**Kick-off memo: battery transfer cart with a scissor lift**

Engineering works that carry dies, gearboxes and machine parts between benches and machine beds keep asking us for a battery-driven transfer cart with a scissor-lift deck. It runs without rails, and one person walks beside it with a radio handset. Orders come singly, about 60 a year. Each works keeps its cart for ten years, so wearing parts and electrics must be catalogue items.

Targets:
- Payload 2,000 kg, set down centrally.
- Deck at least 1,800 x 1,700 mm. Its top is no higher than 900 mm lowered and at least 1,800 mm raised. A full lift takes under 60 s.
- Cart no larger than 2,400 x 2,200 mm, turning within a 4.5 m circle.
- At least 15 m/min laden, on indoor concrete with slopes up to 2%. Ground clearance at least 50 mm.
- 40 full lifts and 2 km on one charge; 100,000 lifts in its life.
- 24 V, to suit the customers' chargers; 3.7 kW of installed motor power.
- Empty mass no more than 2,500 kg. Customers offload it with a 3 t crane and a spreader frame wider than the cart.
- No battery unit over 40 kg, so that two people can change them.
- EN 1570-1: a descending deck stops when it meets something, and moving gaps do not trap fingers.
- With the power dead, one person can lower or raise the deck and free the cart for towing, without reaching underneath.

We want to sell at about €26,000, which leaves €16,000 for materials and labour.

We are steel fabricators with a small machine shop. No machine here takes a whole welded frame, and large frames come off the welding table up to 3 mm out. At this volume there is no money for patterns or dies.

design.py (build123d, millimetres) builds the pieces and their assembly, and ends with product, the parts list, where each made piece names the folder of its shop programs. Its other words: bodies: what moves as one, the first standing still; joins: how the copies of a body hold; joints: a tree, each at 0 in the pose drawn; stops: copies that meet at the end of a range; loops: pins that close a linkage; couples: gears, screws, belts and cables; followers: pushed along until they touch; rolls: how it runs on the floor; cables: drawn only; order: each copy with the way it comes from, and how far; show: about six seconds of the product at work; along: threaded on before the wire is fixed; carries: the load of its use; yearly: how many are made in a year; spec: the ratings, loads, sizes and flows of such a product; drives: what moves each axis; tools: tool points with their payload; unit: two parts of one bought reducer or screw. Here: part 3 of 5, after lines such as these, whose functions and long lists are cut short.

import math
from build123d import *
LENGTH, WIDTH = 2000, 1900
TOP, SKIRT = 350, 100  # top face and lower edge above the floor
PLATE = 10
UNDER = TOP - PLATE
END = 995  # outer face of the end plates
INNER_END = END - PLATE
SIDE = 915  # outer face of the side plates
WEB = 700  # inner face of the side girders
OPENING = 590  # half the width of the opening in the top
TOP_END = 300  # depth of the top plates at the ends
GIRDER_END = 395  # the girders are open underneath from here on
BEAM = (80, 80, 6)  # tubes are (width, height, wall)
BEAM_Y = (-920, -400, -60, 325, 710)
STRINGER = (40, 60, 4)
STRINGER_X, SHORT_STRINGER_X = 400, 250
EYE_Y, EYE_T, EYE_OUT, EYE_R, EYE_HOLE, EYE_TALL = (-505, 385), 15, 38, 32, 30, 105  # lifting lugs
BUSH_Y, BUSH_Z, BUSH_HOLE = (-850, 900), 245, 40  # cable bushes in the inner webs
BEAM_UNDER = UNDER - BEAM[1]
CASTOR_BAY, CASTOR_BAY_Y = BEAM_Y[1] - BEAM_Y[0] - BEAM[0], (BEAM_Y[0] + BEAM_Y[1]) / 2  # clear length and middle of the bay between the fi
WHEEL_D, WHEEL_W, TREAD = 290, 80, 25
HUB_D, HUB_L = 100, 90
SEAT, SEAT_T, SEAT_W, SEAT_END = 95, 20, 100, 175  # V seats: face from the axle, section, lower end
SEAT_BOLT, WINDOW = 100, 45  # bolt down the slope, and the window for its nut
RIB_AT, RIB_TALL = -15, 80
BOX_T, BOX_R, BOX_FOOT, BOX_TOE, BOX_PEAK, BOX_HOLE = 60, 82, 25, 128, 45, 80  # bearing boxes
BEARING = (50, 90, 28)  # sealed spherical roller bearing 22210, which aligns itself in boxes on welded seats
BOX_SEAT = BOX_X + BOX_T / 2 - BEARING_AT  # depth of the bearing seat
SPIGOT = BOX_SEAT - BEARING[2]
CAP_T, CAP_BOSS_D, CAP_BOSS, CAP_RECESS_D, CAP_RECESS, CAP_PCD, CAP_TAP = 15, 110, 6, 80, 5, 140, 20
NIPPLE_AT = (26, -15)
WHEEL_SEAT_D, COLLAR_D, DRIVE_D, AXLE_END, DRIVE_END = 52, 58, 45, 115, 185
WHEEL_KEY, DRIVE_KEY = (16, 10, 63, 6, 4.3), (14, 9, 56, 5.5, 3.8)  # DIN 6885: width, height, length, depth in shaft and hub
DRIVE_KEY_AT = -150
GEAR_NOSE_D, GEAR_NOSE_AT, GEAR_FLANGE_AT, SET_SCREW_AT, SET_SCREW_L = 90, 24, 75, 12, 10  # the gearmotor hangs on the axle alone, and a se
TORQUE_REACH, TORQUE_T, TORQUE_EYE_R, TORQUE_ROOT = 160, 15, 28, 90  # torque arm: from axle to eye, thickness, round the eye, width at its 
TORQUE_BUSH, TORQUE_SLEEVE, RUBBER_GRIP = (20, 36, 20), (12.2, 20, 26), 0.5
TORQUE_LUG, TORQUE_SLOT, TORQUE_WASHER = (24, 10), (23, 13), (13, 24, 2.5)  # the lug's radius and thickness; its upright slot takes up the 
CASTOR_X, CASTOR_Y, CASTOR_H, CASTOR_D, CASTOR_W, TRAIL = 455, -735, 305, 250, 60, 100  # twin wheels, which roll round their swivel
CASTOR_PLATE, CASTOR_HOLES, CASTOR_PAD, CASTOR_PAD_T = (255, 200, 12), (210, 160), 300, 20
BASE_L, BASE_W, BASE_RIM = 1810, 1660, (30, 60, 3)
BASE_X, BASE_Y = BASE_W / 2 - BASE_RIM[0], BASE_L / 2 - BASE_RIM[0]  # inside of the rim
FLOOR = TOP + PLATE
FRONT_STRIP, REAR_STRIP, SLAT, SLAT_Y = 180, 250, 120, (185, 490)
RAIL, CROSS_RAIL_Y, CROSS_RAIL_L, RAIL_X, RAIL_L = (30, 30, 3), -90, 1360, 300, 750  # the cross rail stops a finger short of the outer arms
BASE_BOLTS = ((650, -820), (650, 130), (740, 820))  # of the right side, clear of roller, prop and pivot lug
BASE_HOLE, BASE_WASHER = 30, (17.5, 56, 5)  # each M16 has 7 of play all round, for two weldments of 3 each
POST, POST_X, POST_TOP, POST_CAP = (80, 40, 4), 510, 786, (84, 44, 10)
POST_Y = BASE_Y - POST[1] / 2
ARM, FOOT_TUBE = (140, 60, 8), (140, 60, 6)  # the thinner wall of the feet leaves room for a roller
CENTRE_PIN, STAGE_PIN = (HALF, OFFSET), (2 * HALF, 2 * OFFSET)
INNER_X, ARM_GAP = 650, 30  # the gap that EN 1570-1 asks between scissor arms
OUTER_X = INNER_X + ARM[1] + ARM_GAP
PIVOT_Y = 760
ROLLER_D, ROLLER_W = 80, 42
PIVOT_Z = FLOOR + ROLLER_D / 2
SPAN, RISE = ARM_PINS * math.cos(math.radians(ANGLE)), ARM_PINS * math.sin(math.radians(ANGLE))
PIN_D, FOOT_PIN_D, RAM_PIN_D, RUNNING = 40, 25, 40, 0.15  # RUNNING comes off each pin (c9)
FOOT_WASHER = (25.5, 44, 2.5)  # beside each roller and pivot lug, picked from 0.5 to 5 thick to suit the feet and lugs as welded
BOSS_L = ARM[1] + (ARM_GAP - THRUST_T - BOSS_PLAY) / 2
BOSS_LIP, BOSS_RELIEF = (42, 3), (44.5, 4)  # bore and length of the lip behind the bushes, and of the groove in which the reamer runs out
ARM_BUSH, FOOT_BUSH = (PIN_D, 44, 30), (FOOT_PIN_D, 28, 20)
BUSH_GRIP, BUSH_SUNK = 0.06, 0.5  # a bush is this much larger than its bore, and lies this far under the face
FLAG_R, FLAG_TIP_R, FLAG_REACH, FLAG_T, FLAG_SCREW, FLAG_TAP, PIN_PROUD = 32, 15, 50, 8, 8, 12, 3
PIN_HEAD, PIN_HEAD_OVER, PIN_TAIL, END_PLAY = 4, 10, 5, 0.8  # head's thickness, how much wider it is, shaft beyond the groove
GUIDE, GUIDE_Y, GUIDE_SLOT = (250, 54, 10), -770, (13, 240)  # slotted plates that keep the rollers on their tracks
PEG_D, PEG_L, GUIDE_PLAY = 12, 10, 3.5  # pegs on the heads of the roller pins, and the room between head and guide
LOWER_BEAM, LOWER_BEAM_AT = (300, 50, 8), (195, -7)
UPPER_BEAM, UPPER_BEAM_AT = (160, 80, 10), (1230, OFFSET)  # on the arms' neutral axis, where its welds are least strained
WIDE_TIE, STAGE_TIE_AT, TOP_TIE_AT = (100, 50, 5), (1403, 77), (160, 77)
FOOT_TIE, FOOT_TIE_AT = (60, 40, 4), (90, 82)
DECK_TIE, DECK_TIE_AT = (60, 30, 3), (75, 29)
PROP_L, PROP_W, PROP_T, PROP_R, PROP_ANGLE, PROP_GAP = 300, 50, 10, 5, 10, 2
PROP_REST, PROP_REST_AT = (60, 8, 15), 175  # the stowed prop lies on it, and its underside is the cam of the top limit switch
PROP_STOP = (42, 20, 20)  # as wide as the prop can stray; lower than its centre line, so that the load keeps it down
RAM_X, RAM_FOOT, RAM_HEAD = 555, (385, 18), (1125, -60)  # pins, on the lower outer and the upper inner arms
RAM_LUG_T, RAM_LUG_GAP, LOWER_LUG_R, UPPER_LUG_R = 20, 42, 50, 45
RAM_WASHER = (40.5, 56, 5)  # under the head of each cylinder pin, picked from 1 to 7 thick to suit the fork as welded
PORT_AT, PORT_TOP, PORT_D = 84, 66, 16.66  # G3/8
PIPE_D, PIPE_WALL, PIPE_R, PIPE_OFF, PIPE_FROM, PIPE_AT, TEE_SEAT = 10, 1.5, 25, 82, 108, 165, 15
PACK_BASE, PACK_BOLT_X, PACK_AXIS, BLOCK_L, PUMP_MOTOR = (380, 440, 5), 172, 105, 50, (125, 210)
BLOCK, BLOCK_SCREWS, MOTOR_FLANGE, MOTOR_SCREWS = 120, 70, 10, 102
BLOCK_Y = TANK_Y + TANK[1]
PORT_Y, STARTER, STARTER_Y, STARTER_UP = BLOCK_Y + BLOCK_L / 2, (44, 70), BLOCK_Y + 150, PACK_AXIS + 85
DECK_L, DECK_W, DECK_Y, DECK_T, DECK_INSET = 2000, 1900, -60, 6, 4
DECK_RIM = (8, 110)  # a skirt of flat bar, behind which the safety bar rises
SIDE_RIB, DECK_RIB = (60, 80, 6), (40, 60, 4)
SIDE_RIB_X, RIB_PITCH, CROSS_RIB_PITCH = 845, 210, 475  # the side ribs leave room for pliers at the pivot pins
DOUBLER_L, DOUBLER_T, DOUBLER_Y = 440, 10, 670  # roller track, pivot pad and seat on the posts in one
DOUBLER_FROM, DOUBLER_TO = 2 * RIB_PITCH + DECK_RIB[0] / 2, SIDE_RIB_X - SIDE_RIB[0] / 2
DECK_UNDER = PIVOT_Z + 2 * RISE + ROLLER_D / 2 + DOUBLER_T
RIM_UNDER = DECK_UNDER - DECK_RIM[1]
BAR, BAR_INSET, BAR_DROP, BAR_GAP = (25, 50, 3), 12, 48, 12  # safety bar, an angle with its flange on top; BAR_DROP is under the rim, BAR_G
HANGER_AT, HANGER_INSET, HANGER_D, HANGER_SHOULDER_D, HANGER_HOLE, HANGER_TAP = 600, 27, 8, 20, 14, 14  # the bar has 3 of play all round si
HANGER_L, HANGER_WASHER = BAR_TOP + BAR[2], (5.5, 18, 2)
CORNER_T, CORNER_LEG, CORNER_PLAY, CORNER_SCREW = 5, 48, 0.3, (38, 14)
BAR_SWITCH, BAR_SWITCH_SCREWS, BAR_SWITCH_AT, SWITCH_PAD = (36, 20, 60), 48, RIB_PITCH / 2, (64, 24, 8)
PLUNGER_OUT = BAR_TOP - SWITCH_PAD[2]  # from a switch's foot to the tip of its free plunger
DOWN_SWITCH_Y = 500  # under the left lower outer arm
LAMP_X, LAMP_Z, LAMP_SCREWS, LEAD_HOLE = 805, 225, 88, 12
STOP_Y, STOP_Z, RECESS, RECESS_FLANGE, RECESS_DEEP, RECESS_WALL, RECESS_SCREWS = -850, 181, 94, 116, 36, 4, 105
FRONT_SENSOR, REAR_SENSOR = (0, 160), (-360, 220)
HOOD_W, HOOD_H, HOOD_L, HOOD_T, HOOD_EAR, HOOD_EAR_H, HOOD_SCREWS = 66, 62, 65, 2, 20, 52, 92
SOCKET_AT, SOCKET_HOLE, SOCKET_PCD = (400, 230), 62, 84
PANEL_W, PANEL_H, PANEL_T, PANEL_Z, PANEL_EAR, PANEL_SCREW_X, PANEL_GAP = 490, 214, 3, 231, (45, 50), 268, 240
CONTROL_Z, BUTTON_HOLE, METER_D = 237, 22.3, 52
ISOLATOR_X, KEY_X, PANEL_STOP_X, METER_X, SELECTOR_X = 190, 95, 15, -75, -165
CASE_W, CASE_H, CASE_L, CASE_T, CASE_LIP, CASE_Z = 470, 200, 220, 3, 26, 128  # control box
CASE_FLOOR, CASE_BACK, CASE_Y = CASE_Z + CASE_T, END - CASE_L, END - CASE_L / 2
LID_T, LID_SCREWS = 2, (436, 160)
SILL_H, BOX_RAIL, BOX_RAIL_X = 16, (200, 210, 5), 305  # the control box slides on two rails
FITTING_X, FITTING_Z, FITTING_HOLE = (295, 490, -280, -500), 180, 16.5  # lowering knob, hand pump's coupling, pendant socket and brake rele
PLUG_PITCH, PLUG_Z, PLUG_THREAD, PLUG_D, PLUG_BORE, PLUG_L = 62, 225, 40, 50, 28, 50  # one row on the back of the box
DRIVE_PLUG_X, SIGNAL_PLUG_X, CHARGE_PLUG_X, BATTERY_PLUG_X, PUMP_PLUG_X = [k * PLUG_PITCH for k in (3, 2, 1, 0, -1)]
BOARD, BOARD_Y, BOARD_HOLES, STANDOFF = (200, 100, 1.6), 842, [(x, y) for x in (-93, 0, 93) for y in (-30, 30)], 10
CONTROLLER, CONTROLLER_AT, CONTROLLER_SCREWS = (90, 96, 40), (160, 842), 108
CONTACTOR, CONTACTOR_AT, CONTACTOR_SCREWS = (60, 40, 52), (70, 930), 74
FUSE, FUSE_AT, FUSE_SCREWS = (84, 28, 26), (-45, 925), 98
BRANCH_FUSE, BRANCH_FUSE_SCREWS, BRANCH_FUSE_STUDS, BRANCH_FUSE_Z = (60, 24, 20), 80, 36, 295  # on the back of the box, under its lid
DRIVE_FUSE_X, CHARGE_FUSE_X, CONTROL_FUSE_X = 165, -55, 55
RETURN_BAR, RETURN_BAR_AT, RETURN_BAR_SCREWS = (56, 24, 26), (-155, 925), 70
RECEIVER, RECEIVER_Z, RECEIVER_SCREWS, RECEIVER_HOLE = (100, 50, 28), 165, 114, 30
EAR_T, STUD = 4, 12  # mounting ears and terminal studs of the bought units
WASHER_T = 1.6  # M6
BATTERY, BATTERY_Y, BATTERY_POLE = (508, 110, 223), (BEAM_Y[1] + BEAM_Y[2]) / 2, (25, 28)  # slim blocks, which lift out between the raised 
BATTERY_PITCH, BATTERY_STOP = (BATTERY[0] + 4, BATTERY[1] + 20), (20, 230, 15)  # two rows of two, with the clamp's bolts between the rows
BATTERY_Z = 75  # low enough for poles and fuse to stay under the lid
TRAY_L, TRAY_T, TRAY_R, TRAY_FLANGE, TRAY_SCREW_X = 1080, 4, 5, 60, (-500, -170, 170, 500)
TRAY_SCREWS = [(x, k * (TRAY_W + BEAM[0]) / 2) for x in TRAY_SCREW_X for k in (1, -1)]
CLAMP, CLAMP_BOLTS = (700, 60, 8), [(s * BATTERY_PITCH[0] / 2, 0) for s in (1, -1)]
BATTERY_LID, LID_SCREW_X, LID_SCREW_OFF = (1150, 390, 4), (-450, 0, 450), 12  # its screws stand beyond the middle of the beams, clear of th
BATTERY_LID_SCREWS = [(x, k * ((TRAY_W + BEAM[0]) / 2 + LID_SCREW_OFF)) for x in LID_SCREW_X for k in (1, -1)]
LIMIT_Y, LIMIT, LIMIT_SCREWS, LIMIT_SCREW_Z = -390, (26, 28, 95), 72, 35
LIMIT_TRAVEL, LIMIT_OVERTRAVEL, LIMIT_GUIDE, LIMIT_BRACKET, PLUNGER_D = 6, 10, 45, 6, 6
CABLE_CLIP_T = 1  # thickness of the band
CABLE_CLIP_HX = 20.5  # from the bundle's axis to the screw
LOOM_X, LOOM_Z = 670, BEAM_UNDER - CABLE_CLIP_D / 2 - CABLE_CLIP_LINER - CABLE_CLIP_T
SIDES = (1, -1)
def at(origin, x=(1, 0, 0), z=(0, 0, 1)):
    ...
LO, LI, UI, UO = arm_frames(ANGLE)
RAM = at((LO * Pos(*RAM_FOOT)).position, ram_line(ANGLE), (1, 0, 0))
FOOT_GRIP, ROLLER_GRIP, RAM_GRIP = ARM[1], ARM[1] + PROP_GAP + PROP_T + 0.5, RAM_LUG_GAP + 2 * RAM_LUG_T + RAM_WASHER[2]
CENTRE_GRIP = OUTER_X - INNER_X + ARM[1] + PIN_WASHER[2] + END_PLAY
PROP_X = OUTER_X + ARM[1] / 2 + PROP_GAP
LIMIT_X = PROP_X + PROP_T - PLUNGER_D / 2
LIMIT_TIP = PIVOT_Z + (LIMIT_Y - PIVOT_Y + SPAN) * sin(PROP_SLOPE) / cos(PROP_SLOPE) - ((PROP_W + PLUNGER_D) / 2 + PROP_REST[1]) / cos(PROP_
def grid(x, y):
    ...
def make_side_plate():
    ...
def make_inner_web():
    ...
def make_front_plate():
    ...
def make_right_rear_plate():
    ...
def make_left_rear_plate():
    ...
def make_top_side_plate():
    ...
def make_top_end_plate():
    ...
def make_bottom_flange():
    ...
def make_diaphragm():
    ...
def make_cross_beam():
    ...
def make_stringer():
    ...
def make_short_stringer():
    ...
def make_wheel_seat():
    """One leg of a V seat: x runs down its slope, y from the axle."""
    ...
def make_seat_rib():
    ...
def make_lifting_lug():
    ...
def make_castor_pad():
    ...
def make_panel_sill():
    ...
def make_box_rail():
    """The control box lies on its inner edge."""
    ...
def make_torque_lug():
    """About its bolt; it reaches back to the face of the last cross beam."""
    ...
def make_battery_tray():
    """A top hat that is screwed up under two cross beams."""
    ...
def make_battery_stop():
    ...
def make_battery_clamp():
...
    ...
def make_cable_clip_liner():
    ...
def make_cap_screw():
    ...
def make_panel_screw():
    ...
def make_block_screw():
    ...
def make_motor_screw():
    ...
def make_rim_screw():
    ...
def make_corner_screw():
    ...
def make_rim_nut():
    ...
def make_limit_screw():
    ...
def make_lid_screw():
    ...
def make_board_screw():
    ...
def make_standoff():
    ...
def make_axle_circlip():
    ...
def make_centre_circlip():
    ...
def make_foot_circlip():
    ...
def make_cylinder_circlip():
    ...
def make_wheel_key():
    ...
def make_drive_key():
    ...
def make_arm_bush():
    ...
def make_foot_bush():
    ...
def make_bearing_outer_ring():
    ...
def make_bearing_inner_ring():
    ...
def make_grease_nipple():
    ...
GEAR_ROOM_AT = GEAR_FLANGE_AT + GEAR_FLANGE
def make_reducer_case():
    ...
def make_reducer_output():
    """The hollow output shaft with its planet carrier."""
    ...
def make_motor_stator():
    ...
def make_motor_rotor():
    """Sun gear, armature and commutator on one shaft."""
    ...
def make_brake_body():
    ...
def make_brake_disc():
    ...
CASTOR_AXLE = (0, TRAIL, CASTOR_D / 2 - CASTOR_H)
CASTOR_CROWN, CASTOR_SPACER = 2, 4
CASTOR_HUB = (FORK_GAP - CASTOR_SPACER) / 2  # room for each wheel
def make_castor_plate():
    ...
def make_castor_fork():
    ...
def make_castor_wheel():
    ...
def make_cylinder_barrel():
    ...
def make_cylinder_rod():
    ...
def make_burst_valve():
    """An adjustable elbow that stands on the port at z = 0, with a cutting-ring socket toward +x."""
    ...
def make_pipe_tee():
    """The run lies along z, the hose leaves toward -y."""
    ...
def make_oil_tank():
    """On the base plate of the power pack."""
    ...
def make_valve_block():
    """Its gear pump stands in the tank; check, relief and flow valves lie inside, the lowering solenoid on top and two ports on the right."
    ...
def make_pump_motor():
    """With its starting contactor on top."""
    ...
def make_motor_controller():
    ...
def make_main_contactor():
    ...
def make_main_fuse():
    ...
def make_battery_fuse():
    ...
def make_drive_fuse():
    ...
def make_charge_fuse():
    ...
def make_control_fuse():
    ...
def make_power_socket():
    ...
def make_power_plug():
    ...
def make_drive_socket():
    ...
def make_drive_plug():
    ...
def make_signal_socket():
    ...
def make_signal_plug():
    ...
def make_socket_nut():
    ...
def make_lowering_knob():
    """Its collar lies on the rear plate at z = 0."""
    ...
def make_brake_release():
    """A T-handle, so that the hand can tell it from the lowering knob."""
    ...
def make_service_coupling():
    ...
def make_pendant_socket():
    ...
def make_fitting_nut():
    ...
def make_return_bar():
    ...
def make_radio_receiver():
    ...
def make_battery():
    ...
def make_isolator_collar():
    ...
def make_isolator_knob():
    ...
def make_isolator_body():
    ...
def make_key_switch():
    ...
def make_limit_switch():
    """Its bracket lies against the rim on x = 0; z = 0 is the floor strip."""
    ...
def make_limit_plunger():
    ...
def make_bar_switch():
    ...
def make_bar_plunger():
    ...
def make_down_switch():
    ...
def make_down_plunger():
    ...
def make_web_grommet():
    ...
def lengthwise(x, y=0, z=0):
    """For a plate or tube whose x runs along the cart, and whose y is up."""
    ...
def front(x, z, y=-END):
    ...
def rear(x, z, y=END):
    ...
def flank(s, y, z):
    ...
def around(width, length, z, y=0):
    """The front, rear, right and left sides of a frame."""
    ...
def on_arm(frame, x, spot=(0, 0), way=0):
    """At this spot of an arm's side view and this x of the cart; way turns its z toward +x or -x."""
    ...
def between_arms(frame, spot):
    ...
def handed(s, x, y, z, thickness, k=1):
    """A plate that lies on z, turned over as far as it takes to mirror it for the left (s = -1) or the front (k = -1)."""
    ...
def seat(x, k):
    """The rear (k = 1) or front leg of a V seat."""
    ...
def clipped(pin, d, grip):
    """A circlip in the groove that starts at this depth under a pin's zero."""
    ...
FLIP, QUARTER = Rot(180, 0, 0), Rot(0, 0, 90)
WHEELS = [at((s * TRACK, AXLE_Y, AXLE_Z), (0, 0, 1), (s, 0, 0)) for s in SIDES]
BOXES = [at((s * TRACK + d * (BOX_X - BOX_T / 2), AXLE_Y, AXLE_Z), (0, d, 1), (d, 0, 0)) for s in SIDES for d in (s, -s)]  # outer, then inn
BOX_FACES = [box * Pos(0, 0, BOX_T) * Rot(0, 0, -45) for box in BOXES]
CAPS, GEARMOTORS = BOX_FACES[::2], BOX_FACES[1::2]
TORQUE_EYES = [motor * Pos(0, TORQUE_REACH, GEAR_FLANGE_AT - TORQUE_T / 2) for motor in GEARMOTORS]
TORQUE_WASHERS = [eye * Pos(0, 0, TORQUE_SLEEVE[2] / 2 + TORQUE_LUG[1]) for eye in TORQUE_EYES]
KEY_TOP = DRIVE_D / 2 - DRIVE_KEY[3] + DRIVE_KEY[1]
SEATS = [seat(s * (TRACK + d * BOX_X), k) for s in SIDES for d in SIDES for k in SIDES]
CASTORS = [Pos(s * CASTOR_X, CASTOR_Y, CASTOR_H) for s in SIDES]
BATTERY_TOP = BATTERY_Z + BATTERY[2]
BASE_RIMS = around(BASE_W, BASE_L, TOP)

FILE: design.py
FRONT_RIM_SCREWS, REAR_RIM_SCREWS = [[rim * plane * FLIP for plane in rim_screw_planes()] for rim in BASE_RIMS[:2]]
RIM_SCREWS, CORNER_SCREWS = FRONT_RIM_SCREWS[1:-1] + REAR_RIM_SCREWS, FRONT_RIM_SCREWS[::4]
POSTS = [(s * POST_X, -k * POST_Y) for k in SIDES for s in SIDES]
PACK = Pos(0, 0, FLOOR)

OUTER_ARMS = [(frame, s, OUTER_X) for frame in (LO, UO) for s in SIDES]
INNER_ARMS = [(frame, s, INNER_X) for frame in (LI, UI) for s in SIDES]
ARMS = [on_arm(frame, s * x) for frame, s, x in OUTER_ARMS + INNER_ARMS]
OUTER_BOSSES = [on_arm(frame, s * (x + ARM[1] / 2), spot, -s) for spot in (CENTRE_PIN, STAGE_PIN) for frame, s, x in OUTER_ARMS]
INNER_BOSSES = [on_arm(frame, s * (x - ARM[1] / 2), spot, s) for spot in (CENTRE_PIN, STAGE_PIN) for frame, s, x in INNER_ARMS]
FLAGS = [boss * FLIP for boss in OUTER_BOSSES]  # four centre pins, then the ends of the rear and the front stage shaft
LOWER_ROLLER_PINS = [on_arm(LO, s * (OUTER_X - ARM[1] / 2 + ROLLER_GRIP), way=s) for s in SIDES]
UPPER_ROLLER_PINS = [on_arm(UI, s * (INNER_X + ARM[1] / 2), way=s) for s in SIDES]
PIVOT_PINS = [on_arm(frame, s * (x - ARM[1] / 2), way=-s) for frame, x in ((UO, OUTER_X), (LI, INNER_X)) for s in SIDES]
ROLLERS = [on_arm(frame, s * x - ROLLER_W / 2, way=1) for frame, x in ((LO, OUTER_X), (UI, INNER_X)) for s in SIDES]
PIVOT_LUGS = [lengthwise(s * INNER_X, PIVOT_Y, PIVOT_Z) for s in SIDES] + [lengthwise(s * OUTER_X, PIVOT_Y, PIVOT_Z + 2 * RISE) * FLIP for s in SIDES]
PROP = LO * Rot(0, 0, PROP_ANGLE)
BUSHED = [roller * Pos(0, 0, ROLLER_W / 2) for roller in ROLLERS] + PIVOT_LUGS  # the middles of all that lies in the feet of the arms
RAMS = [RAM * Pos(0, 0, s * RAM_X) for s in SIDES]
RAM_PINS = [on_arm(frame, s * (RAM_X + RAM_LUG_GAP / 2 + RAM_LUG_T - RAM_GRIP), spot, -s) for frame, spot in ((LO, RAM_FOOT), (UI, RAM_HEAD)) for s in SIDES]
TEE = RAM * Pos(PIPE_AT, PIPE_OFF)

DECK_RIMS = around(DECK_W, DECK_L, RIM_UNDER, DECK_Y)
BARS = [rim * Pos(0, BAR_INSET, -BAR_DROP) for rim in DECK_RIMS]
BAR_CORNERS = [bar * Pos(BAR_INSET - side / 2, 0, BAR[1] - BAR[2]) for bar, side in zip(BARS, (DECK_W, DECK_W, DECK_L, DECK_L))]
HANGERS = [rim * Pos(k * HANGER_AT, HANGER_INSET, DECK_RIM[1]) * FLIP for rim in DECK_RIMS for k in SIDES]
SWITCH_PADS = [rim * Pos(BAR_SWITCH_AT, HANGER_INSET, DECK_RIM[1]) * FLIP for rim in DECK_RIMS] + [Pos(-OUTER_X, DOWN_SWITCH_Y, FLOOR) * QUARTER]
*BAR_SWITCHES, DOWN_SWITCH = [pad * Pos(0, 0, SWITCH_PAD[2]) for pad in SWITCH_PADS]

LAMPS = [face(s * LAMP_X, LAMP_Z) for face in (front, rear) for s in SIDES]
SENSORS = [front(*FRONT_SENSOR), rear(*REAR_SENSOR)]
RECESSES = [flank(s, STOP_Y, STOP_Z) for s in SIDES]
ISOLATOR, KEY, PANEL_STOP, METER, SELECTOR = [rear(x, CONTROL_Z, END + PANEL_T) for x in (ISOLATOR_X, KEY_X, PANEL_STOP_X, METER_X, SELECTOR_X)]
STOPS = [recess * Pos(0, 0, -RECESS_DEEP) for recess in RECESSES] + [PANEL_STOP]
CASE = Pos(0, CASE_Y, CASE_Z)
RECEIVER_PLACE = front(0, RECEIVER_Z, CASE_BACK - CASE_T)
BOARD_Z = CASE_FLOOR + STANDOFF
BATTERY_FUSE = Pos(0, BATTERY_Y, BATTERY_TOP + CLAMP[2])
BRANCH_FUSES = {x: rear(x, BRANCH_FUSE_Z, CASE_BACK) for x in (DRIVE_FUSE_X, -DRIVE_FUSE_X, CHARGE_FUSE_X, CONTROL_FUSE_X)}
POWER_PLUGS, DRIVE_PLUGS, SIGNAL_PLUGS = [[front(x, PLUG_Z, CASE_BACK - CASE_T) for x in row]
                                          for row in ((BATTERY_PLUG_X, PUMP_PLUG_X), (DRIVE_PLUG_X, -DRIVE_PLUG_X, CHARGE_PLUG_X), (SIGNAL_PLUG_X, -SIGNAL_PLUG_X))]
BOX_RAILS = [handed(s, BOX_RAIL_X, INNER_END - BOX_RAIL[1] / 2, CASE_Z - BOX_RAIL[2], BOX_RAIL[2]) for s in SIDES]
FITTINGS = KNOB, SERVICE, PENDANT, RELEASE = [rear(x, FITTING_Z) for x in FITTING_X]
BASE_SPOTS = [(s * x, y) for s in SIDES for x, y in BASE_BOLTS]
CABLE_CLIPS = [at((s * LOOM_X, y, BEAM_UNDER), (-s, 0, 0), (0, 0, -1)) for s in SIDES for y in BEAM_Y[1:4]]
BEAM_WASHERS = [Pos(x, BATTERY_Y + y, BEAM_UNDER - TRAY_T) * FLIP for x, y in TRAY_SCREWS] + [clip * Pos(CABLE_CLIP_HX, 0, 2 * CABLE_CLIP_T + 0.2) for clip in CABLE_CLIPS]
BEAM_WASHERS += [Pos(x, BATTERY_Y + y, UNDER + BATTERY_LID[2]) for x, y in BATTERY_LID_SCREWS]
LIMIT_SCREW_PLACES = [BASE_RIMS[2] * plane * FLIP for plane in limit_screw_planes()]
M5_SCREWS = {
    "socket": [rear(*SOCKET_AT) * Pos(0, 0, 3) * spot for spot in PolarLocations(SOCKET_PCD / 2, 4, 45)],
    "fuse": [BATTERY_FUSE * Pos(k * BRANCH_FUSE_SCREWS / 2, 0, EAR_T) for k in SIDES],
}
THROUGH_SCREWS = {
    "units": [CASE * Pos(x, y, CASE_T + EAR_T) for x, y in unit_holes()],
    "receiver": [RECEIVER_PLACE * Pos(k * RECEIVER_SCREWS / 2, 0, EAR_T) for k in SIDES],
    "fuses": [front(x, z, CASE_BACK - CASE_T) for x, z in branch_fuse_holes()],
    "bar": [corner * Pos(*spot, BAR[2]) for corner in BAR_CORNERS for spot in (CORNER_SCREW, CORNER_SCREW[::-1])],
}
THROUGH_NUTS = {use: [screw * Pos(0, 0, -grip) * FLIP for screw in places] for use, places, grip in (
    *[(use, THROUGH_SCREWS[use], EAR_T + CASE_T) for use in ("units", "receiver", "fuses")], ("bar", THROUGH_SCREWS["bar"], CORNER_T + BAR[2]), ("limit", LIMIT_SCREW_PLACES, BASE_RIM[0] + LIMIT_BRACKET))}
M4_SCREWS = {
    "recesses": [recess * Pos(x, y, RECESS_WALL) for recess in RECESSES for x, y in grid(RECESS_SCREWS, RECESS_SCREWS)],
    "lamps": [lamp * Pos(0, k * LAMP_SCREWS / 2, EAR_T) for lamp in LAMPS for k in SIDES],
    "hoods": [sensor * Pos(k * HOOD_SCREWS / 2, 0, HOOD_T) for sensor in SENSORS for k in SIDES],
    "switches": [switch * Pos(k * BAR_SWITCH_SCREWS / 2, 0, EAR_T) for switch in BAR_SWITCHES for k in SIDES],
    "down switch": [DOWN_SWITCH * Pos(k * BAR_SWITCH_SCREWS / 2, 0, EAR_T) for k in SIDES],
}

PLACES = {
    "Inner web": [lengthwise(x) for x in (WEB, -WEB - PLATE)],
    "Side plate": [lengthwise(x) for x in (SIDE - PLATE, -SIDE)],
    "Front plate": [front(0, 0, -INNER_END)],
    "Right rear plate": [front(0, 0, END)],
    "Left rear plate": [front(0, 0, END)],
    "Top side plate": [handed(s, (WIDTH / 2 + OPENING) / 2, 0, UNDER, PLATE) for s in SIDES],
    "Top end plate": [Pos(0, k * (TOP_END - LENGTH) / 2, UNDER) for k in SIDES],
    "Bottom flange": [Pos(s * (WEB + SIDE) / 2, (GIRDER_END - PLATE - INNER_END) / 2, SKIRT) for s in SIDES],
    "Diaphragm": [front(s * (WEB + SIDE) / 2, (SKIRT + UNDER) / 2, GIRDER_END) for s in SIDES],
    "Cross beam": [at((0, y, UNDER - BEAM[1] / 2), (1 if y < BATTERY_Y else -1, 0, 0)) for y in BEAM_Y],
    "Stringer": [Pos(s * STRINGER_X, (BEAM_Y[k] + BEAM_Y[k + 1]) / 2, UNDER - STRINGER[1] / 2) * QUARTER for k in (2, 3) for s in SIDES],
    "Short stringer": [Pos(s * SHORT_STRINGER_X, CASTOR_BAY_Y, UNDER - STRINGER[1] / 2) * QUARTER for s in SIDES],
    "Castor pad": [Pos(s * CASTOR_X, CASTOR_BAY_Y, CASTOR_H) for s in SIDES],
    "Panel sill": [rear(0, SKIRT + SILL_H / 2, INNER_END)],
    "Box rail": BOX_RAILS,
    "Torque lug": [lengthwise(*(washer * Pos(0, 0, -TORQUE_LUG[1] / 2)).position) for washer in TORQUE_WASHERS],
    "Battery tray": [Pos(0, BATTERY_Y, BATTERY_Z - TRAY_T)],
    "Battery stop": [Pos(s * (BATTERY_PITCH[0] + BATTERY_STOP[0] / 2), BATTERY_Y, BATTERY_Z) for s in SIDES],
    "Wheel seat": SEATS,
    "Seat rib": [seat(s * SIDE, k) * Pos(RIB_AT, SEAT + SEAT_T) * Rot(0, -90 * s * k, 0) * Pos(0, 0, -PLATE / 2) for s in SIDES for k in SIDES],
    "Lifting lug": [at((s * SIDE, y + s * EYE_T / 2, UNDER), (s, 0, 0), (0, -s, 0)) for s in SIDES for y in EYE_Y],

    "Axle": WHEELS,
    "Wheel centre": WHEELS,
    "Tyre band": [wheel * Pos(0, 0, -WHEEL_W / 2) for wheel in WHEELS],
    "Tread": WHEELS,
    "Axle spacer": [wheel * Pos(0, 0, HUB_L / 2) for wheel in WHEELS],
    "Wheel key": [wheel * key_place(WHEEL_KEY, WHEEL_SEAT_D, 0) for wheel in WHEELS],
    "Drive key": [wheel * key_place(DRIVE_KEY, DRIVE_D, DRIVE_KEY_AT) for wheel in WHEELS],
    "Bearing box": BOXES,
    "Bearing outer ring": [face * Pos(0, 0, -BOX_SEAT) for face in BOX_FACES],
    "Bearing inner ring": [face * Pos(0, 0, -BOX_SEAT) for face in BOX_FACES],
    "Axle circlip": [clipped(face * FLIP, BEARING[0], -SPIGOT) for face in BOX_FACES],
    "Bearing cap": CAPS,
    "Grease nipple": [cap * Pos(*NIPPLE_AT, CAP_T + CAP_BOSS) for cap in CAPS],
    "Cap screw": [face * Pos(0, 0, t) * spot for face, t in zip(BOX_FACES, 2 * (CAP_T, GEAR_ROOM_AT)) for spot in PolarLocations(CAP_PCD / 2, 3, 270)],
    "Reducer case": GEARMOTORS,
    "Reducer output": GEARMOTORS,
    "Motor stator": GEARMOTORS,
    "Motor rotor": GEARMOTORS,
    "Brake body": GEARMOTORS,
    "Brake disc": GEARMOTORS,
    "Set screw": [motor * at((0, KEY_TOP + SET_SCREW_L, SET_SCREW_AT), z=(0, 1, 0)) for motor in GEARMOTORS],
    "Torque arm": [motor * Pos(0, 0, GEAR_FLANGE_AT - TORQUE_T) for motor in GEARMOTORS],
    "Torque bush": [eye * Pos(0, 0, -TORQUE_BUSH[2] / 2) for eye in TORQUE_EYES],
    "Torque sleeve": [eye * Pos(0, 0, -TORQUE_SLEEVE[2] / 2) for eye in TORQUE_EYES],
    "Torque washer": TORQUE_WASHERS,
    "Torque bolt": [washer * Pos(0, 0, TORQUE_WASHER[2]) for washer in TORQUE_WASHERS],
    "Torque nut": [eye * Pos(0, 0, -TORQUE_SLEEVE[2] / 2) * FLIP for eye in TORQUE_EYES],
    "Box washer": [leg * at((SEAT_BOLT, SEAT - BOX_FOOT, 0), z=(0, -1, 0)) for leg in SEATS],
    "Box bolt": [leg * at((SEAT_BOLT, SEAT - BOX_FOOT - 3, 0), z=(0, -1, 0)) for leg in SEATS],
    "Box nut": [leg * at((SEAT_BOLT, SEAT + SEAT_T, 0), z=(0, 1, 0)) for leg in SEATS],
    "Castor plate": CASTORS,
    "Castor fork": CASTORS,
    "Castor wheel": [castor * lengthwise(k * (CASTOR_HUB + CASTOR_SPACER) / 2, *CASTOR_AXLE[1:]) for castor in CASTORS for k in SIDES],
    "Castor bolt": [castor * Pos(x, y, -CASTOR_PLATE[2]) * FLIP for castor in CASTORS for x, y in grid(*CASTOR_HOLES)],
    "Battery": [at((x, BATTERY_Y + y, BATTERY_Z), (math.copysign(1, x), 0, 0)) for x, y in grid(*BATTERY_PITCH)],
    "Battery clamp": [Pos(0, BATTERY_Y, BATTERY_TOP)],
    "Battery bolt": [Pos(x, BATTERY_Y + y, BATTERY_TOP + CLAMP[2]) for x, y in CLAMP_BOLTS],
    "Battery nut": [Pos(x, BATTERY_Y + y, BATTERY_Z) for x, y in CLAMP_BOLTS],
    "Battery fuse": [BATTERY_FUSE],
    "Battery lid": [Pos(0, BATTERY_Y, UNDER)],
    "Cable clip band": CABLE_CLIPS,
    "Cable clip liner": CABLE_CLIPS,
    "Beam washer": BEAM_WASHERS,
    "Beam screw": [washer * Pos(0, 0, WASHER_T) for washer in BEAM_WASHERS],

    "End rim": BASE_RIMS[:2],
    "Right rim": BASE_RIMS[2:3],
    "Left rim": BASE_RIMS[3:],
    "Side strip": [handed(s, (BASE_X + OPENING) / 2, 0, TOP, PLATE) for s in SIDES],
    "Front strip": [Pos(0, FRONT_STRIP / 2 - BASE_Y, TOP)],
    "Rear strip": [Pos(0, BASE_Y - REAR_STRIP / 2, TOP)],
    "Slat": [Pos(0, y, TOP) for y in SLAT_Y],
    "Cross rail": [Pos(0, CROSS_RAIL_Y, FLOOR + RAIL[1] / 2)],
    "Pack rail": [Pos(s * RAIL_X, CROSS_RAIL_Y + (RAIL[0] + RAIL_L) / 2, FLOOR + RAIL[1] / 2) * QUARTER for s in SIDES],
    "Rail cap": [at((s * CROSS_RAIL_L / 2, CROSS_RAIL_Y, FLOOR + RAIL[1] / 2), (0, 1, 0), (s, 0, 0)) for s in SIDES]
    + [at((s * RAIL_X, CROSS_RAIL_Y + RAIL[0] / 2 + RAIL_L, FLOOR + RAIL[1] / 2), z=(0, 1, 0)) for s in SIDES],
    "Post": [at((x, y, (FLOOR + POST_TOP - POST_CAP[2]) / 2), (0, 0, 1), (0, 1, 0)) for x, y in POSTS],
    "Post cap": [Pos(x, y, POST_TOP - POST_CAP[2]) for x, y in POSTS],
    "Pivot lug": PIVOT_LUGS,
    "Roller guide": [lengthwise(s * (BASE_X - GUIDE[2] / 2), GUIDE_Y, PIVOT_Z) for s in SIDES],
    "Prop stop": [Pos(s * (BASE_X - PROP_STOP[0] / 2), PROP_STOP[1] / 2 - BASE_Y, FLOOR) for s in SIDES],
    "Switch pad": SWITCH_PADS,
    "Weld nut": [Pos(x, y, UNDER) * FLIP for x, y in BASE_SPOTS],
    "Base washer": [Pos(x, y, FLOOR) for x, y in BASE_SPOTS],
    "Base bolt": [Pos(x, y, FLOOR + BASE_WASHER[2]) for x, y in BASE_SPOTS],
    "Rim sleeve": [screw * Pos(0, 0, -BASE_RIM[0]) for screw in RIM_SCREWS],
    "Rim screw": RIM_SCREWS,
    "Rim nut": [screw * Pos(0, 0, -BASE_RIM[0]) * FLIP for screw in RIM_SCREWS],
    "Corner sleeve": [screw * Pos(0, 0, -BASE_RIM[0]) for screw in CORNER_SCREWS],
    "Corner screw": CORNER_SCREWS,
    "Oil tank": [PACK],
    "Valve block": [PACK],
    "Pump motor": [PACK],
    "Block screw": [PACK * Pos(s * BLOCK_SCREWS / 2, PORT_Y) * FLIP for s in SIDES],
    "Motor screw": [rear(x, FLOOR + PACK_AXIS + z, BLOCK_Y + BLOCK_L + MOTOR_FLANGE) for x, z in grid(MOTOR_SCREWS, MOTOR_SCREWS)],
    "Pack screw": [PACK * Pos(s * PACK_BOLT_X, y, PACK_BASE[2]) for s in SIDES for y in SLAT_Y],
    "Limit switch": [Pos(BASE_X, LIMIT_Y, FLOOR)],
    "Limit plunger": [Pos(LIMIT_X, LIMIT_Y, LIMIT_TIP)],
    "Switch sleeve": [screw * Pos(0, 0, -BASE_RIM[0]) for screw in LIMIT_SCREW_PLACES],
    "Limit screw": LIMIT_SCREW_PLACES,
    "Down switch": [DOWN_SWITCH],
    "Down plunger": [DOWN_SWITCH * Pos(0, 0, PLUNGER_OUT - PLUNGER_D / 2)],

    "Outer arm": ARMS[:4],  # lower, then upper
    "Inner arm": ARMS[4:],
    "Arm foot": ARMS,
    "Outer head": ARMS[:4],
    "Inner head": ARMS[4:],
    "Outer boss": OUTER_BOSSES,
    "Inner boss": INNER_BOSSES,
    "Lower beam": [between_arms(LO, LOWER_BEAM_AT)],
    "Upper beam": [between_arms(UI, UPPER_BEAM_AT)],
    "Wide tie": [between_arms(LI, STAGE_TIE_AT), between_arms(UI, TOP_TIE_AT)],
    "Foot tie": [between_arms(LI, FOOT_TIE_AT)],
    "Deck tie": [between_arms(UO, DECK_TIE_AT)],
    "Lower lug": [LO * Pos(*RAM_FOOT, s * RAM_X + k * (RAM_LUG_GAP + RAM_LUG_T) / 2 - RAM_LUG_T / 2) for s in SIDES for k in SIDES],
    "Upper lug": [UI * Pos(*RAM_HEAD, k * (RAM_LUG_GAP + RAM_LUG_T) / 2 - s * RAM_X - RAM_LUG_T / 2) for s in SIDES for k in SIDES],
    "Prop rest": [on_arm(PROP, s * (OUTER_X + ARM[1] / 2), (PROP_REST_AT, -(PROP_W + PROP_REST[1]) / 2), s) for s in SIDES],
    "Arm bush": [boss * Pos(0, 0, z) for boss in INNER_BOSSES for z in (BOSS_LIP[1], BOSS_L - 1 - ARM_BUSH[2])],
    "Thrust washer": [boss * Pos(0, 0, BOSS_L + 0.05) for boss in OUTER_BOSSES],
    "Centre pin": FLAGS[:4],
    "Stage shaft": FLAGS[4::2],
    "Pin flag": FLAGS[:4] + FLAGS[4::2],
    "End flag": FLAGS[5::2],
    "Flag screw": [place * Pos(-FLAG_REACH, 0, FLAG_T) for place in FLAGS],
    "Shaft screw": [place * Pos(0, 0, FLAG_T) for place in FLAGS[5::2]],
    "Pin washer": [boss * FLIP for boss in INNER_BOSSES[:4]],
    "Centre circlip": [clipped(pin, PIN_D, CENTRE_GRIP) for pin in FLAGS[:4]],
    "Roller": ROLLERS,
    "Foot bush": [middle * end * Pos(0, 0, ROLLER_W / 2 - BUSH_SUNK - FOOT_BUSH[2]) for middle in BUSHED for end in (Pos(), FLIP)],
    "Lower roller pin": LOWER_ROLLER_PINS,
    "Upper roller pin": UPPER_ROLLER_PINS,
    "Pivot pin": PIVOT_PINS,
    "Foot washer": [middle * end * Pos(0, 0, FOOT_TUBE[1] / 2 - FOOT_TUBE[2] - FOOT_WASHER[2]) for middle in BUSHED for end in (Pos(), FLIP)],
    "Foot circlip": [clipped(pin, FOOT_PIN_D, grip + END_PLAY) for pins, grip in ((LOWER_ROLLER_PINS, ROLLER_GRIP), (PIVOT_PINS + UPPER_ROLLER_PINS, FOOT_GRIP)) for pin in pins],
    "Prop washer": [on_arm(LO, s * (OUTER_X + ARM[1] / 2), way=s) for s in SIDES],
    "Prop": [on_arm(PROP, s * (PROP_X + PROP_T / 2)) for s in SIDES],
    "Cylinder barrel": RAMS,
    "Cylinder rod": RAMS,
    "Cylinder pin": RAM_PINS,
    "Cylinder washer": [pin * Pos(0, 0, -RAM_WASHER[2]) for pin in RAM_PINS],
    "Cylinder circlip": [clipped(pin, RAM_PIN_D, RAM_GRIP + END_PLAY) for pin in RAM_PINS],
    "Burst valve": [ram * at((PORT_AT, PORT_TOP, 0), z=(0, 1, 0)) for ram in RAMS],
    "Oil pipe": [ram * at((PIPE_FROM, PIPE_OFF, 0), z=(0, s, 0)) for ram, s in zip(RAMS, SIDES)],
    "Pipe tee": [TEE],

    "Deck end rim": DECK_RIMS[:2],
    "Deck side rim": DECK_RIMS[2:],
    "Side rib": [Pos(s * SIDE_RIB_X, DECK_Y, DECK_UNDER - SIDE_RIB[1] / 2) * QUARTER for s in SIDES],
    "Deck rib": [Pos(k * RIB_PITCH, DECK_Y, DECK_UNDER - DECK_RIB[1] / 2) * QUARTER for k in range(2, -3, -1)],
    "Cross rib": [Pos((k - 0.5) * RIB_PITCH, DECK_Y + row * CROSS_RIB_PITCH, DECK_UNDER - DECK_RIB[1] / 2) for row in (-1, 0, 1) for k in range(2, -2, -1)],
    "Doubler": [handed(s, (DOUBLER_FROM + DOUBLER_TO) / 2, DOUBLER_Y, DECK_UNDER - DOUBLER_T, DOUBLER_T, -k) for k in SIDES for s in SIDES],
    "Deck plate": [handed(s, (DECK_W / 2 - DECK_INSET) / 2, DECK_Y, DECK_UNDER, DECK_T) for s in SIDES],
    "Deck guide": [lengthwise(s * (INNER_X + ARM[1] / 2 + PIN_HEAD + GUIDE_PLAY + GUIDE[2] / 2), GUIDE_Y, PIVOT_Z + 2 * RISE) * FLIP for s in SIDES],
    "End bar": BARS[:2],
    "Side bar": BARS[2:],
    "Bar corner": BAR_CORNERS,
    "Hanger pin": HANGERS,
    "Hanger washer": [hanger * Pos(0, 0, HANGER_L) for hanger in HANGERS],
    "Hanger screw": [hanger * Pos(0, 0, HANGER_L + HANGER_WASHER[2]) for hanger in HANGERS],
    "Bar switch": BAR_SWITCHES,
    "Bar plunger": [switch * Pos(0, 0, PLUNGER_OUT - PLUNGER_D / 2) for switch in BAR_SWITCHES],

    "Control box": [CASE],
    "Box back": [front(0, 0, CASE_BACK)],
    "Control panel": [front(0, 0, END + PANEL_T)],
    "Box lid": [CASE * Pos(0, 0, CASE_H)],
    "Lid screw": [CASE * Pos(x, y, CASE_H + LID_T) for x, y in grid(*LID_SCREWS)],
    "Panel screw": [rear(s * PANEL_SCREW_X, CONTROL_Z, END + PANEL_T) for s in SIDES],
    "Standoff": [Pos(x, BOARD_Y + y, CASE_FLOOR) for x, y in BOARD_HOLES],
    "Control board": [Pos(0, BOARD_Y, BOARD_Z)],
    "Board screw": [Pos(x, BOARD_Y + y, BOARD_Z + BOARD[2]) for x, y in BOARD_HOLES],
    "Motor controller": [Pos(s * CONTROLLER_AT[0], CONTROLLER_AT[1], CASE_FLOOR) * QUARTER for s in SIDES],
    "Main contactor": [Pos(*CONTACTOR_AT, CASE_FLOOR)],
    "Main fuse": [Pos(*FUSE_AT, CASE_FLOOR)],
    "Drive fuse": [BRANCH_FUSES[s * DRIVE_FUSE_X] for s in SIDES],
    "Charge fuse": [BRANCH_FUSES[CHARGE_FUSE_X]],
    "Control fuse": [BRANCH_FUSES[CONTROL_FUSE_X]],
    "Return bar": [Pos(*RETURN_BAR_AT, CASE_FLOOR)],
    "Radio receiver": [RECEIVER_PLACE],
    "Power socket": POWER_PLUGS,
    "Power plug": POWER_PLUGS,
    "Drive socket": DRIVE_PLUGS,
    "Drive plug": DRIVE_PLUGS,
    "Signal socket": SIGNAL_PLUGS,
    "Signal plug": SIGNAL_PLUGS,
    "Socket nut": [socket * Pos(0, 0, -CASE_T) * FLIP for socket in POWER_PLUGS + DRIVE_PLUGS + SIGNAL_PLUGS],
    "Lowering knob": [KNOB],
    "Service coupling": [SERVICE],
    "Pendant socket": [PENDANT],
    "Brake release": [RELEASE],
    "Fitting nut": [fitting * Pos(0, 0, -PLATE) * FLIP for fitting in FITTINGS],
    "Web grommet": [at((s * (WEB + PLATE), y, BUSH_Z), (0, 1, 0), (-s, 0, 0)) for s in SIDES for y in BUSH_Y],
    "Isolator collar": [ISOLATOR],
    "Isolator knob": [ISOLATOR],
    "Isolator body": [ISOLATOR],
    "Key switch": [KEY],
    "Key contacts": [KEY],
    "Selector": [SELECTOR],
    "Selector contacts": [SELECTOR],
    "Stop collar": STOPS,
    "Stop head": STOPS,
    "Stop contacts": STOPS,
    "Button nut": [button * Pos(0, 0, -wall) * FLIP for button, wall in zip(STOPS + [ISOLATOR, KEY, SELECTOR], 2 * [RECESS_WALL] + 4 * [PANEL_T])],
    "Battery meter": [METER],
    "Meter nut": [METER * Pos(0, 0, -PANEL_T) * FLIP],
    "Charging socket": [rear(*SOCKET_AT)],
    "Stop recess": RECESSES,
    "Lamp base": LAMPS,
    "Lamp lens": LAMPS,
    "Obstacle sensor": SENSORS,
    "Sensor window": SENSORS,
    "Sensor nut": [sensor * Pos(0, 0, -PLATE) * FLIP for sensor in SENSORS],
    "Sensor hood": SENSORS,
    "Unit screw": sum(M5_SCREWS.values(), []),
    "Through screw": sum(THROUGH_SCREWS.values(), []),
    "Through nut": sum(THROUGH_NUTS.values(), []),
    "Fitting screw": sum(M4_SCREWS.values(), []),
}

if __name__ == "__main__":
    assembly = Compound(children=[
        *PLACES["Inner web"] * make_inner_web(),  # Inner web
        *PLACES["Side plate"] * make_side_plate(),  # Side plate
        *PLACES["Front plate"] * make_front_plate(),  # Front plate
        *PLACES["Right rear plate"] * make_right_rear_plate(),  # Right rear plate
        *PLACES["Left rear plate"] * make_left_rear_plate(),  # Left rear plate
        *PLACES["Top side plate"] * make_top_side_plate(),  # Top side plate
        *PLACES["Top end plate"] * make_top_end_plate(),  # Top end plate
        *PLACES["Bottom flange"] * make_bottom_flange(),  # Bottom flange
        *PLACES["Diaphragm"] * make_diaphragm(),  # Diaphragm
        *PLACES["Cross beam"] * make_cross_beam(),  # Cross beam
        *PLACES["Stringer"] * make_stringer(),  # Stringer
        *PLACES["Short stringer"] * make_short_stringer(),  # Short stringer
        *PLACES["Castor pad"] * make_castor_pad(),  # Castor pad
        *PLACES["Panel sill"] * make_panel_sill(),  # Panel sill
        *PLACES["Box rail"] * make_box_rail(),  # Box rail
        *PLACES["Torque lug"] * make_torque_lug(),  # Torque lug
        *PLACES["Battery tray"] * make_battery_tray(),  # Battery tray
        *PLACES["Battery stop"] * make_battery_stop(),  # Battery stop
        *PLACES["Wheel seat"] * make_wheel_seat(),  # Wheel seat
        *PLACES["Seat rib"] * make_seat_rib(),  # Seat rib
        *PLACES["Lifting lug"] * make_lifting_lug(),  # Lifting lug
        *PLACES["Axle"] * make_axle(),  # Axle
        *PLACES["Wheel centre"] * make_wheel_centre(),  # Wheel centre
        *PLACES["Tyre band"] * make_tyre_band(),  # Tyre band
        *PLACES["Tread"] * make_tread(),  # Tread
        *PLACES["Axle spacer"] * make_axle_spacer(),  # Axle spacer
        *PLACES["Wheel key"] * make_wheel_key(),  # Wheel key
        *PLACES["Drive key"] * make_drive_key(),  # Drive key
        *PLACES["Bearing box"] * make_bearing_box(),  # Bearing box
        *PLACES["Bearing outer ring"] * make_bearing_outer_ring(),  # Bearing outer ring
        *PLACES["Bearing inner ring"] * make_bearing_inner_ring(),  # Bearing inner ring
        *PLACES["Axle circlip"] * make_axle_circlip(),  # Axle circlip
        *PLACES["Bearing cap"] * make_bearing_cap(),  # Bearing cap
        *PLACES["Grease nipple"] * make_grease_nipple(),  # Grease nipple
        *PLACES["Cap screw"] * make_cap_screw(),  # Cap screw
        *PLACES["Reducer case"] * make_reducer_case(),  # Reducer case
        *PLACES["Reducer output"] * make_reducer_output(),  # Reducer output
        *PLACES["Motor stator"] * make_motor_stator(),  # Motor stator
        *PLACES["Motor rotor"] * make_motor_rotor(),  # Motor rotor
        *PLACES["Brake body"] * make_brake_body(),  # Brake body
        *PLACES["Brake disc"] * make_brake_disc(),  # Brake disc
        *PLACES["Set screw"] * make_set_screw(),  # Set screw

        *PLACES["Torque arm"] * make_torque_arm(),  # Torque arm
        *PLACES["Torque bush"] * make_torque_bush(),  # Torque bush
        *PLACES["Torque sleeve"] * make_torque_sleeve(),  # Torque sleeve
        *PLACES["Torque washer"] * make_torque_washer(),  # Torque washer
        *PLACES["Torque bolt"] * make_torque_bolt(),  # Torque bolt
        *PLACES["Torque nut"] * make_torque_nut(),  # Torque nut
        *PLACES["Box washer"] * make_box_washer(),  # Box washer
        *PLACES["Box bolt"] * make_box_bolt(),  # Box bolt
        *PLACES["Box nut"] * make_box_nut(),  # Box nut
        *PLACES["Castor plate"] * make_castor_plate(),  # Castor plate
        *PLACES["Castor fork"] * make_castor_fork(),  # Castor fork
        *PLACES["Castor wheel"] * make_castor_wheel(),  # Castor wheel
        *PLACES["Castor bolt"] * make_castor_bolt(),  # Castor bolt
        *PLACES["Battery"] * make_battery(),  # Battery
        *PLACES["Battery clamp"] * make_battery_clamp(),  # Battery clamp
        *PLACES["Battery bolt"] * make_battery_bolt(),  # Battery bolt
        *PLACES["Battery nut"] * make_battery_nut(),  # Battery nut
        *PLACES["Battery fuse"] * make_battery_fuse(),  # Battery fuse
        *PLACES["Battery lid"] * make_battery_lid(),  # Battery lid
        *PLACES["Cable clip band"] * make_cable_clip_band(),  # Cable clip band
        *PLACES["Cable clip liner"] * make_cable_clip_liner(),  # Cable clip liner
        *PLACES["Beam washer"] * make_beam_washer(),  # Beam washer
        *PLACES["Beam screw"] * make_beam_screw(),  # Beam screw
        *PLACES["End rim"] * make_end_rim(),  # End rim
        *PLACES["Right rim"] * make_right_rim(),  # Right rim
        *PLACES["Left rim"] * make_left_rim(),  # Left rim
        *PLACES["Side strip"] * make_side_strip(),  # Side strip
        *PLACES["Front strip"] * make_front_strip(),  # Front strip
        *PLACES["Rear strip"] * make_rear_strip(),  # Rear strip
        *PLACES["Slat"] * make_slat(),  # Slat
        *PLACES["Cross rail"] * make_cross_rail(),  # Cross rail
        *PLACES["Pack rail"] * make_pack_rail(),  # Pack rail
        *PLACES["Rail cap"] * make_rail_cap(),  # Rail cap
        *PLACES["Post"] * make_post(),  # Post
        *PLACES["Post cap"] * make_post_cap(),  # Post cap
        *PLACES["Pivot lug"] * make_pivot_lug(),  # Pivot lug
        *PLACES["Roller guide"] * make_roller_guide(),  # Roller guide
        *PLACES["Prop stop"] * make_prop_stop(),  # Prop stop
        *PLACES["Switch pad"] * make_switch_pad(),  # Switch pad
        *PLACES["Weld nut"] * make_weld_nut(),  # Weld nut
        *PLACES["Base washer"] * make_base_washer(),  # Base washer
        *PLACES["Base bolt"] * make_base_bolt(),  # Base bolt
        *PLACES["Rim sleeve"] * make_rim_sleeve(),  # Rim sleeve
        *PLACES["Rim screw"] * make_rim_screw(),  # Rim screw
        *PLACES["Rim nut"] * make_rim_nut(),  # Rim nut
        *PLACES["Corner sleeve"] * make_corner_sleeve(),  # Corner sleeve
        *PLACES["Corner screw"] * make_corner_screw(),  # Corner screw
        *PLACES["Oil tank"] * make_oil_tank(),  # Oil tank
        *PLACES["Valve block"] * make_valve_block(),  # Valve block
        *PLACES["Pump motor"] * make_pump_motor(),  # Pump motor
        *PLACES["Block screw"] * make_block_screw(),  # Block screw
        *PLACES["Motor screw"] * make_motor_screw(),  # Motor screw
        *PLACES["Pack screw"] * make_pack_screw(),  # Pack screw
        *PLACES["Limit switch"] * make_limit_switch(),  # Limit switch
        *PLACES["Limit plunger"] * make_limit_plunger(),  # Limit plunger
        *PLACES["Switch sleeve"] * make_switch_sleeve(),  # Switch sleeve
        *PLACES["Limit screw"] * make_limit_screw(),  # Limit screw
        *PLACES["Down switch"] * make_down_switch(),  # Down switch
        *PLACES["Down plunger"] * make_down_plunger(),  # Down plunger
        *PLACES["Outer arm"] * make_outer_arm(),  # Outer arm
        *PLACES["Inner arm"] * make_inner_arm(),  # Inner arm
        *PLACES["Arm foot"] * make_arm_foot(),  # Arm foot
        *PLACES["Outer head"] * make_outer_head(),  # Outer head
        *PLACES["Inner head"] * make_inner_head(),  # Inner head
        *PLACES["Outer boss"] * make_outer_boss(),  # Outer boss
        *PLACES["Inner boss"] * make_inner_boss(),  # Inner boss
        *PLACES["Lower beam"] * make_lower_beam(),  # Lower beam
        *PLACES["Upper beam"] * make_upper_beam(),  # Upper beam
        *PLACES["Wide tie"] * make_wide_tie(),  # Wide tie
        *PLACES["Foot tie"] * make_foot_tie(),  # Foot tie
        *PLACES["Deck tie"] * make_deck_tie(),  # Deck tie
        *PLACES["Lower lug"] * make_lower_lug(),  # Lower lug
        *PLACES["Upper lug"] * make_upper_lug(),  # Upper lug
        *PLACES["Prop rest"] * make_prop_rest(),  # Prop rest
        *PLACES["Arm bush"] * make_arm_bush(),  # Arm bush
        *PLACES["Thrust washer"] * make_thrust_washer(),  # Thrust washer
        *PLACES["Centre pin"] * make_centre_pin(),  # Centre pin
        *PLACES["Stage shaft"] * make_stage_shaft(),  # Stage shaft
        *PLACES["Pin flag"] * make_pin_flag(),  # Pin flag
        *PLACES["End flag"] * make_end_flag(),  # End flag
        *PLACES["Flag screw"] * make_flag_screw(),  # Flag screw
        *PLACES["Shaft screw"] * make_shaft_screw(),  # Shaft screw
        *PLACES["Pin washer"] * make_pin_washer(),  # Pin washer
        *PLACES["Centre circlip"] * make_centre_circlip(),  # Centre circlip
        *PLACES["Roller"] * make_roller(),  # Roller
        *PLACES["Foot bush"] * make_foot_bush(),  # Foot bush
        *PLACES["Lower roller pin"] * make_lower_roller_pin(),  # Lower roller pin
        *PLACES["Upper roller pin"] * make_upper_roller_pin(),  # Upper roller pin
        *PLACES["Pivot pin"] * make_pivot_pin(),  # Pivot pin
        *PLACES["Foot washer"] * make_foot_washer(),  # Foot washer
        *PLACES["Foot circlip"] * make_foot_circlip(),  # Foot circlip
        *PLACES["Prop washer"] * make_prop_washer(),  # Prop washer
        *PLACES["Prop"] * make_prop(),  # Prop
        *PLACES["Cylinder barrel"] * make_cylinder_barrel(),  # Cylinder barrel
        *PLACES["Cylinder rod"] * make_cylinder_rod(),  # Cylinder rod
        *PLACES["Cylinder pin"] * make_cylinder_pin(),  # Cylinder pin
        *PLACES["Cylinder washer"] * make_cylinder_washer(),  # Cylinder washer
        *PLACES["Cylinder circlip"] * make_cylinder_circlip(),  # Cylinder circlip
        *PLACES["Burst valve"] * make_burst_valve(),  # Burst valve
        *PLACES["Oil pipe"] * make_oil_pipe(),  # Oil pipe
        *PLACES["Pipe tee"] * make_pipe_tee(),  # Pipe tee
        *PLACES["Deck end rim"] * make_deck_end_rim(),  # Deck end rim
        *PLACES["Deck side rim"] * make_deck_side_rim(),  # Deck side rim
        *PLACES["Side rib"] * make_side_rib(),  # Side rib
        *PLACES["Deck rib"] * make_deck_rib(),  # Deck rib
        *PLACES["Cross rib"] * make_cross_rib(),  # Cross rib
        *PLACES["Doubler"] * make_doubler(),  # Doubler
        *PLACES["Deck plate"] * make_deck_plate(),  # Deck plate
        *PLACES["Deck guide"] * make_deck_guide(),  # Deck guide
        *PLACES["End bar"] * make_end_bar(),  # End bar
        *PLACES["Side bar"] * make_side_bar(),  # Side bar
        *PLACES["Bar corner"] * make_bar_corner(),  # Bar corner
        *PLACES["Hanger pin"] * make_hanger_pin(),  # Hanger pin
        *PLACES["Hanger washer"] * make_hanger_washer(),  # Hanger washer
        *PLACES["Hanger screw"] * make_hanger_screw(),  # Hanger screw
        *PLACES["Bar switch"] * make_bar_switch(),  # Bar switch
        *PLACES["Bar plunger"] * make_bar_plunger(),  # Bar plunger
        *PLACES["Control box"] * make_control_box(),  # Control box
        *PLACES["Box back"] * make_box_back(),  # Box back
        *PLACES["Control panel"] * make_control_panel(),  # Control panel
        *PLACES["Box lid"] * make_box_lid(),  # Box lid
        *PLACES["Lid screw"] * make_lid_screw(),  # Lid screw
        *PLACES["Panel screw"] * make_panel_screw(),  # Panel screw
        *PLACES["Standoff"] * make_standoff(),  # Standoff
        *PLACES["Control board"] * make_control_board(),  # Control board
        *PLACES["Board screw"] * make_board_screw(),  # Board screw
        *PLACES["Motor controller"] * make_motor_controller(),  # Motor controller
        *PLACES["Main contactor"] * make_main_contactor(),  # Main contactor
        *PLACES["Main fuse"] * make_main_fuse(),  # Main fuse
        *PLACES["Drive fuse"] * make_drive_fuse(),  # Drive fuse
        *PLACES["Charge fuse"] * make_charge_fuse(),  # Charge fuse
        *PLACES["Control fuse"] * make_control_fuse(),  # Control fuse
        *PLACES["Return bar"] * make_return_bar(),  # Return bar
        *PLACES["Radio receiver"] * make_radio_receiver(),  # Radio receiver
        *PLACES["Power socket"] * make_power_socket(),  # Power socket
        *PLACES["Power plug"] * make_power_plug(),  # Power plug
        *PLACES["Drive socket"] * make_drive_socket(),  # Drive socket
        *PLACES["Drive plug"] * make_drive_plug(),  # Drive plug
        *PLACES["Signal socket"] * make_signal_socket(),  # Signal socket
        *PLACES["Signal plug"] * make_signal_plug(),  # Signal plug
        *PLACES["Socket nut"] * make_socket_nut(),  # Socket nut
        *PLACES["Lowering knob"] * make_lowering_knob(),  # Lowering knob
        *PLACES["Service coupling"] * make_service_coupling(),  # Service coupling
        *PLACES["Pendant socket"] * make_pendant_socket(),  # Pendant socket
        *PLACES["Brake release"] * make_brake_release(),  # Brake release
        *PLACES["Fitting nut"] * make_fitting_nut(),  # Fitting nut
        *PLACES["Web grommet"] * make_web_grommet(),  # Web grommet
        *PLACES["Isolator collar"] * make_isolator_collar(),  # Isolator collar
        *PLACES["Isolator knob"] * make_isolator_knob(),  # Isolator knob
        *PLACES["Isolator body"] * make_isolator_body(),  # Isolator body
        *PLACES["Key switch"] * make_key_switch(),  # Key switch
